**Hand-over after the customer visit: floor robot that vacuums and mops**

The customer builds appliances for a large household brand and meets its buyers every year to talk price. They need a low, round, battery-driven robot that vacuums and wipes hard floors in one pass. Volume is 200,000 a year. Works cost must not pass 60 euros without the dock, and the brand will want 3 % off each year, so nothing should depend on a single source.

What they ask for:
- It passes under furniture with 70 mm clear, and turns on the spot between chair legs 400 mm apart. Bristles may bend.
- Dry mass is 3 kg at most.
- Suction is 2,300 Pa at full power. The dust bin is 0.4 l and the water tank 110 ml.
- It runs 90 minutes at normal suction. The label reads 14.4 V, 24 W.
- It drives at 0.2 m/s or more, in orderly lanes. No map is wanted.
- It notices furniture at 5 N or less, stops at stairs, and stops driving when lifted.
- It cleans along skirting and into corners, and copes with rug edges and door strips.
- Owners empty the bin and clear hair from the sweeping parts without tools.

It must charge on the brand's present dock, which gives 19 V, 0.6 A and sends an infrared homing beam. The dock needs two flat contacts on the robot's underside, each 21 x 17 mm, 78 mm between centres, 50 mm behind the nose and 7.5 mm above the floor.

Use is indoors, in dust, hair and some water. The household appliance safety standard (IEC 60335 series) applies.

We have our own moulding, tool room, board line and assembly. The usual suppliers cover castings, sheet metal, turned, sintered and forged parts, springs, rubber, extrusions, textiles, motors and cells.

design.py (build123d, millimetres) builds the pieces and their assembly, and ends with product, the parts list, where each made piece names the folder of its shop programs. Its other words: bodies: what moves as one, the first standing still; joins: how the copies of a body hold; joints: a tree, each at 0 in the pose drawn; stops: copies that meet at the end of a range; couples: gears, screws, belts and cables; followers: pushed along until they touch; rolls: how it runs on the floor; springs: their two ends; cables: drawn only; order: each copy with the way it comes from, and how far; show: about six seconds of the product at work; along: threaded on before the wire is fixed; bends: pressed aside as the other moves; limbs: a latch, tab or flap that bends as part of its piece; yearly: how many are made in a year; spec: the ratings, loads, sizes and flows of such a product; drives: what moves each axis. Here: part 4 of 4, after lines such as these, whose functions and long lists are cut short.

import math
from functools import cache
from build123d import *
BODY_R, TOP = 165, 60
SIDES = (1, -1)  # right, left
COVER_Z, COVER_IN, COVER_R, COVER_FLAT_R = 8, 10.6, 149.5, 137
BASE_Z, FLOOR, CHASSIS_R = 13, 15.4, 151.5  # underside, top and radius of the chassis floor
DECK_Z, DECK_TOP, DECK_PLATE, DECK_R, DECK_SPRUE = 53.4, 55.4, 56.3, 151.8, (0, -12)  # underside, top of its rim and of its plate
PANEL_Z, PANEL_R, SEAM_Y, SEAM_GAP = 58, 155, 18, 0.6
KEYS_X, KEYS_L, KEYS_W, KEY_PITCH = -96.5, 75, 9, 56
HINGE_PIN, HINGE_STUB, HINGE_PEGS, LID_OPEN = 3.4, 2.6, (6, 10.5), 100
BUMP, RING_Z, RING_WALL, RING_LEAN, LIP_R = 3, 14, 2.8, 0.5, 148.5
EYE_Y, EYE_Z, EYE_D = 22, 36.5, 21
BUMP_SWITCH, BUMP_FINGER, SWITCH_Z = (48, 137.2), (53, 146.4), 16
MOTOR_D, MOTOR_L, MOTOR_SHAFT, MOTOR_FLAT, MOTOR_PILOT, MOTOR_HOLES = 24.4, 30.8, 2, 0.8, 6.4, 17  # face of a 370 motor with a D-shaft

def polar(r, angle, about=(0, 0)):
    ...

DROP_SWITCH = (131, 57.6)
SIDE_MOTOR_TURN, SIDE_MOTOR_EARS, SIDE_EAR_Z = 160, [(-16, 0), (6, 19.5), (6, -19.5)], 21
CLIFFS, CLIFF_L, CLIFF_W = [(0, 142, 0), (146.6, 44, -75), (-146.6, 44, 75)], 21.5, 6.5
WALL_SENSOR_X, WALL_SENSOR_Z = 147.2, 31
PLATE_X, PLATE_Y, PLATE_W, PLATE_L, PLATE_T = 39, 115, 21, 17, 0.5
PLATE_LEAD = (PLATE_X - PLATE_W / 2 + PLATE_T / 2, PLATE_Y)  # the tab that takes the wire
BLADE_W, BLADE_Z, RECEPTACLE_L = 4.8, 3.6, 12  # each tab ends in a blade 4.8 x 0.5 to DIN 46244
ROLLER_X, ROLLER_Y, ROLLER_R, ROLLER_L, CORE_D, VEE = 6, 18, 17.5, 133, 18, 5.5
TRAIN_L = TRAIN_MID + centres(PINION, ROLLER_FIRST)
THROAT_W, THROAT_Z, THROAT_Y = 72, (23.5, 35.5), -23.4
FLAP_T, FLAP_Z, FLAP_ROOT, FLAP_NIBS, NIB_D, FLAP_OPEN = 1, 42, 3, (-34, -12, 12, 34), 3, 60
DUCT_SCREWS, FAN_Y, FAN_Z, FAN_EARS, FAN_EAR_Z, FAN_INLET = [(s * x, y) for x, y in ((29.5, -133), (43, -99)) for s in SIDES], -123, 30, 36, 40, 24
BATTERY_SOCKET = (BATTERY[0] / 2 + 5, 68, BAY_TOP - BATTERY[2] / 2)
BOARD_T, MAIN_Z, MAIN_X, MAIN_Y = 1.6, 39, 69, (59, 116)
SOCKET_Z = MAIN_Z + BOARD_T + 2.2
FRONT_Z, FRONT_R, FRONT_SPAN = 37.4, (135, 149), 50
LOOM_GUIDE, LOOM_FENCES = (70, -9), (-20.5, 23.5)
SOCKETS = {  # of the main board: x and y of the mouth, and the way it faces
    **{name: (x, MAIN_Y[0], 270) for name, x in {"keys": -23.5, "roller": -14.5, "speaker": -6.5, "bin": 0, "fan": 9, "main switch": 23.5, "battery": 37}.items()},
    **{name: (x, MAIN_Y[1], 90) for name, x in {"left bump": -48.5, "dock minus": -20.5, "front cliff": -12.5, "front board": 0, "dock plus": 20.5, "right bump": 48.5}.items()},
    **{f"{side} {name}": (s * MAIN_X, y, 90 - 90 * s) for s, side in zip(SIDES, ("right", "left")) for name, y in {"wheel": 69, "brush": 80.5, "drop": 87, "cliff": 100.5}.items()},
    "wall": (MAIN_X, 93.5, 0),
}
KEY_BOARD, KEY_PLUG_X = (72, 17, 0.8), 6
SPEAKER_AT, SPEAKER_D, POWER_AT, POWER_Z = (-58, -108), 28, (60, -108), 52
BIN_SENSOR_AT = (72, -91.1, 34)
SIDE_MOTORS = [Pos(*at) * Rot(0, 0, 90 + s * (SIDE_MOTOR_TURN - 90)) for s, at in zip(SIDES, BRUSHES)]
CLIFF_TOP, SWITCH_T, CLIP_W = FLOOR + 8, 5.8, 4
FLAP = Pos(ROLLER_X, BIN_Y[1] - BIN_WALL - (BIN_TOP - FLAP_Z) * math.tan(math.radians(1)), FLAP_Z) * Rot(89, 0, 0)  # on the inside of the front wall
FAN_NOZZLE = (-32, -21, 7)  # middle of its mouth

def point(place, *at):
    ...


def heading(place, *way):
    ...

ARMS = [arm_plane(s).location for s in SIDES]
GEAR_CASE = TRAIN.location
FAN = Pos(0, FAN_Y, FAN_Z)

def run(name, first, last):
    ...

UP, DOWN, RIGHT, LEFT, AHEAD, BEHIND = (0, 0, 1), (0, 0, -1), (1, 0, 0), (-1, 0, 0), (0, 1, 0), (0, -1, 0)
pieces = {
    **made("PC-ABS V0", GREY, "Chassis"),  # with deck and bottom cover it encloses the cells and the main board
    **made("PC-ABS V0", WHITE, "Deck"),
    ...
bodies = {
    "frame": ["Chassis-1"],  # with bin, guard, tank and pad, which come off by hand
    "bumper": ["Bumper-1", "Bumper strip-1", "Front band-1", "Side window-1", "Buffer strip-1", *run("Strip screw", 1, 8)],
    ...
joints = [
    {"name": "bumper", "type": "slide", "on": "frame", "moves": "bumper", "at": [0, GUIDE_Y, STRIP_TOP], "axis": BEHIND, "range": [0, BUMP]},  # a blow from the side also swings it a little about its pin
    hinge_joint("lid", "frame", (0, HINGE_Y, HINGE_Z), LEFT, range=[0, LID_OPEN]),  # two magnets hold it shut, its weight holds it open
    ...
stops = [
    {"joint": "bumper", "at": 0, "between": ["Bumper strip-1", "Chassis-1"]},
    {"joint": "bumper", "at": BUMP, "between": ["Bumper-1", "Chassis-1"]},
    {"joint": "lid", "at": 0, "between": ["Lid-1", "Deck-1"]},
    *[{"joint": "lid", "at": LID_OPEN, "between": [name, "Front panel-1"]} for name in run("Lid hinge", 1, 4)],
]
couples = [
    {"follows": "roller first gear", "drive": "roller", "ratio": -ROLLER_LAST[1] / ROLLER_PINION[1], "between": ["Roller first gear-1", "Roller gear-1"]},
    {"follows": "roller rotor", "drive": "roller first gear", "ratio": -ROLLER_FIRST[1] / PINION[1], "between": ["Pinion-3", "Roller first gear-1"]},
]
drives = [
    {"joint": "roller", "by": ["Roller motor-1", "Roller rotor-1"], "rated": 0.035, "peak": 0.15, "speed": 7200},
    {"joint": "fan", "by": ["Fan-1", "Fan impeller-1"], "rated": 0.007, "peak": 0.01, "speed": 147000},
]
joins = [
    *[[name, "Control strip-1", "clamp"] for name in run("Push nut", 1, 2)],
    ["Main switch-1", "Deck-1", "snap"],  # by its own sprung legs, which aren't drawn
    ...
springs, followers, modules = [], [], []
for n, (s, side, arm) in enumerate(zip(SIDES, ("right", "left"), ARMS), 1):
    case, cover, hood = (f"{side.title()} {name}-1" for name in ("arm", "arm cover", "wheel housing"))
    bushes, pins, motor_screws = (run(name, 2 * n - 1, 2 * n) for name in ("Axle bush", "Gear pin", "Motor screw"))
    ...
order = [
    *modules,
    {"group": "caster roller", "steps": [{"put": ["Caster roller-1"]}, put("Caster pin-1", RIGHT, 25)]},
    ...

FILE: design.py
def loom(d, colours, start, points, arrival, spread=None, ends_on="frame"):
    """Wires from a socket of the main board, bundled through points. They reach the last one along arrival, spread apart to their terminals."""
    x, y, angle = SOCKETS[start]
    colours, out = colours.split(), Vector(*polar(1, angle))
    points = [Vector(x, y, SOCKET_Z) - out * (3 if d < 1.3 else 7), *map(Vector, points)]
    ways = [out, *[(c - b).normalized() + (b - a).normalized() for a, b, c in zip(points, points[1:], points[2:])], Vector(arrival)]
    ways, across = [way.normalized() for way in ways], [Vector(*polar(1, angle + 90))]
    for way in ways[1:]:
        across.append((across[-1] - way * across[-1].dot(way)).normalized())
    wires = []
    for k, colour in enumerate(colours):
        row = k - (len(colours) - 1) / 2
        u, v = polar(d / 2 / math.sin(math.pi / len(colours)) if len(colours) > 1 else 0, 180 + 360 * k / len(colours))
        shifts = [across[0] * row * 1.4 * d, *[side * u + way.cross(side) * v for way, side in zip(ways[1:], across[1:])]]
        if spread:
            shifts[-1] = Vector(spread) * row
        through = [["frame", [round(c, 2) for c in at + shift], [round(c, 3) for c in way]] for at, shift, way in zip(points, shifts, ways)]
        through[-1][0] = ends_on
        wires.append({"d": d, "finish": f"{colour} rubber", "through": through})
    return wires


def round_the_bin(side, z):
    """Between the bin's well and the wheel housing."""
    return [(side * x, y, z) for x, y in ((45, -8), LOOM_GUIDE, (90, -10), (99.5, -14.5), (102.5, -24), (102.5, -45), (102.7, -70), (102.7, -82), (99.7, -91), (91, -94.5))]


# Rails, all on the main board:
#   VM    14.4 V (12 to 16.8), 2.8 A at full suction and 6.4 A with every motor stalled: battery, 5 A fuse, main switch
#   5V    0.6 A: AP63205 from VM or, through a second diode, from the dock, so that a flat robot wakes on it; infrared emitters, dock receivers, amplifier
#   3V3   0.3 A: AMS1117 from 5V; processor, gyroscope, radio, encoders, keys
#   DOCK  19 V 0.6 A: charging plates, leads "dock plus" and "dock minus"; a CN3704 charges the pack on its own: trickle, 0.55 A, 16.8 V +-1 %, thermistor
# Loads and inputs, each with the socket that its lead comes from:
#   wheel motors and their encoders: a DRV8870 each, set to 0.53 A (0.5 N m) to spare the gears, timer inputs; "right wheel", "left wheel"
#   roller motor (2.4 A stalled): AO3400A (5.7 A) with diode, 1 W shunt and a 0.75 A resettable fuse that a jam trips; "roller"
#   side gear motors (0.5 A stalled): an AO3400A each with diode, one shunt; "right brush" and, poled the other way, "left brush"
#   fan (1.7 A): its own driver on VM, with a speed line and a pulse line that is pulled low in reset; "fan"
#   cliff and wall sensors, obstacle pairs, dock receivers: analogue and timer inputs; "... cliff", "wall", "front board"
#   bumper, wheel-drop and bin switches, keys: inputs with pull-ups; "... bump", "... drop", "bin", "keys"
#   speaker (0.5 W): PAM8302, fed from the processor's analogue output; "speaker"
# The main switch cuts every drive; a dropped wheel or a missing bin stops them through the processor. There are no brakes.
# The battery's lead is long enough to unplug it from below. Those of keys and main switch have a loop, so that the top can be held off to plug them.
SENSOR, SWITCH = "orange blue black", "brown black"
cables = [
    *loom(1.3, "red white black", "battery", [(39.5, 53, 42.5), (49, 47.5, 41), (66, 47.5, 36), (77.5, 49.5, 30.5), (84.5, 55, 26), (85.5, 63, 23.5), (80, 67.8, 22.8), BATTERY_SOCKET], LEFT),
    *loom(1.3, "red red", "main switch", [(18, 32, 41), (19, 6, 41.5), *round_the_bin(1, 42), (80, -98, 39), (78, -112, 35), (73, -124, 33), (63, -125, 33.5), (POWER_AT[0], POWER_AT[1] - 2.4, POWER_Z - 15)], (0, 1, 0.2), (7, 0, 0)),
    *loom(1, "yellow blue black red", "fan", [(12, 30, 46), (16, 3, 46), *round_the_bin(1, 46), (65, -94.5, 46), (45, -97, 47), (28, -111, 51), (13, FAN_Y + 5, FAN_Z + 20.4)], LEFT, (0, 2, 0)),
    *loom(0.8, "purple black", "bin", [(3, 30, 41), (12, 1, 40), *round_the_bin(1, 38.6), (BIN_SENSOR_AT[0] + 8, BIN_SENSOR_AT[1] - 1.6, BIN_SENSOR_AT[2] + 1)], LEFT),
    *loom(0.8, "blue white", "speaker", [(-8, 30, 42), (-14, 1, 42), *round_the_bin(-1, 42), (-80, -97, 34), (-72, -104, 23), (SPEAKER_AT[0] - 6.5, SPEAKER_AT[1], FLOOR + 4.2)], RIGHT, (0, 4, 0)),
    *loom(1.3, "red black", "roller", [(-15, 54, 42), (-19.5, 46, 40), point(GEAR_CASE, TRAIN_L, 0, -MOTOR_L - 3.5)], LEFT, heading(GEAR_CASE, 0, 18, 0)),
    *loom(0.7, "red white grey green black", "keys", [(-23, 50, 44), (-17, 39, 45), (-15.5, 20, 45), (-17, 2, 47), (-22, -15, 48.5), (-33, -18, 48.5), (-37, -4, 48.5), (-45, 2, 47), (-70, 0, 43), (-86, 7, 41.5), (-90, 15, 45.5), (KEYS_X + KEY_PLUG_X, SEAM_Y, DECK_TOP - 2.9)], UP, (0, 1, 0)),
    *loom(0.8, "white white grey red orange black white grey white white", "front board", [(0, FRONT_R[0] + 2, FRONT_Z + BOARD_T + 2)], AHEAD, (-1.25, 0, 0)),
    *loom(0.8, SENSOR, "front cliff", [(-12.5, 124, 41), (-11, 133, 33), (-8, CLIFFS[0][1], CLIFF_TOP)], DOWN),
    *loom(0.8, SENSOR, "wall", [(104, 89, 45), (128, 78, 46), (139, 62, 47), (146.5, 47, 42), (WALL_SENSOR_X + 1, EYE_Y + 7.5, EYE_Z)], BEHIND),
]
for s, side, arm, place in zip(SIDES, ("right", "left"), ARMS, SIDE_MOTORS):
    on = lambda *points: [(s * x, y, z) for x, y, z in points]
    cables += [
        *loom(0.9, "red blue black orange yellow green", f"{side} wheel", on((76.5, 67, 42), (82.5, 60.5, 39)) + [point(arm, -9, 0, -MOTOR_L - 5.6)], (s, -0.6, -0.1), (0, 0, 1.3), f"{side} suspension"),
        *loom(1, "red green", f"{side} brush", on((74, 81, 41.5), (81, 83.5, 39)) + [point(place, 12, 0, SIDE_EAR_Z + 16.8)], (s * 0.3, 1, 0), heading(place, -16, 0, 0)),
        *loom(0.8, SWITCH, f"{side} drop", on((80, 86.5, 43), (100, 84, 41), (121, 84.5, 32), (129, 76, 24), (DROP_SWITCH[0] - 2.5, DROP_SWITCH[1] + 5, SWITCH_Z + SWITCH_T / 2)), BEHIND, (-5, 0, 0)),
        *loom(0.8, SENSOR, f"{side} cliff", on((84, 99, 40.5), (98, 88, 41), (113, 85, 41), (130, 79, 35), (137.5, 63, 35), (143.5, 53.5, 30), (145, 50.5, CLIFF_TOP)), DOWN),
        *loom(0.8, SWITCH, f"{side} bump", on((48.5, 121.5, 40), (48.3, 124, 32), (47, 126, 23), (BUMP_SWITCH[0] - 2.5, BUMP_SWITCH[1] - 5, SWITCH_Z + SWITCH_T / 2)), AHEAD, (-5, 0, 0)),
        *loom(1.2, "red" if s > 0 else "black", "dock plus" if s > 0 else "dock minus",
              on((21.5, 122, 41), (25, 123.5, 36), (28.5, 118, 30), (PLATE_LEAD[0] + 0.6, PLATE_LEAD[1], COVER_Z - PLATE_T + BLADE_Z + RECEPTACLE_L)), DOWN),
    ]

product = {
    "name": "Robot vacuum and mop",
    "yearly": 200000,
    "pieces": pieces,
    "bodies": bodies,
    "joins": joins,
    "joints": joints,
    "stops": stops,
    "couples": couples,
    "followers": followers,
    "springs": springs,
    "limbs": [{"name": name, "of": "Control strip-1", "box": [[min(s * 17, s * KEYS_L), -KEYS_W, PANEL_Z - 1], [max(s * 17, s * KEYS_L), KEYS_W, TOP + 1]],
               "at": [KEYS_X + s * 17, SEAM_Y, TOP - 0.3], "axis": [0, s, 0], "range": [0, 2.2]} for name, s in (("home key", 1), ("start key", -1))]  # 0.15 of gap, 0.25 of switch travel
    + [{"name": "bin flap", "of": "Bin flap-1", "box": [[-THROAT_W, -FLAP_Z, -1], [THROAT_W, -FLAP_ROOT, 2]], "at": point(FLAP, 0, -FLAP_ROOT, FLAP_T / 2), "axis": LEFT, "range": [0, FLAP_OPEN]}],
    "bends": [[name, other] for name in run("Tuft", 1, 6) for other in run("Bristle row", 1, 2) + ["Roller blade-1"]],
    "drives": drives,
    "rolls": {"along": AHEAD, "wheels": [["right wheel", "Tyre-1"], ["left wheel", "Tyre-2"], ["caster roller", "Caster roller-1"]]},
    "cables": cables,
    "order": order,
    "show": [
        {"move": {"roll": 300, "right brush": 720, "left brush": 720, "roller": 1440, "fan": 3600, "bin flap": FLAP_OPEN}, "seconds": 2.5, "steady": True},
        {"move": {"bumper": BUMP}, "seconds": 0.3},
        {"move": {"roll": 100, "bumper": 0, "caster swivel": 180, "right brush": 1080, "left brush": 1080, "roller": 2160, "fan": 5400}, "seconds": 1.5},
        {"move": {"lid": LID_OPEN, "bin flap": 0}, "seconds": 1},
        {"move": {"lid": 0}, "seconds": 0.8},
    ],
    "spec": {"size": [None, None, TOP + 0.7], "grams": 2650, "volts": 14.4, "watts": 24, "run_hours": 1.5, "flows": [
        {"of": "air", "bar": 0.023, "in": [ROLLER_X, THROAT_Y + 15, sum(THROAT_Z) / 2], "out": point(FAN, FAN_NOZZLE[0] + 3, *FAN_NOZZLE[1:]), "open": {"bin flap": FLAP_OPEN}, "bore": 2}]},
}
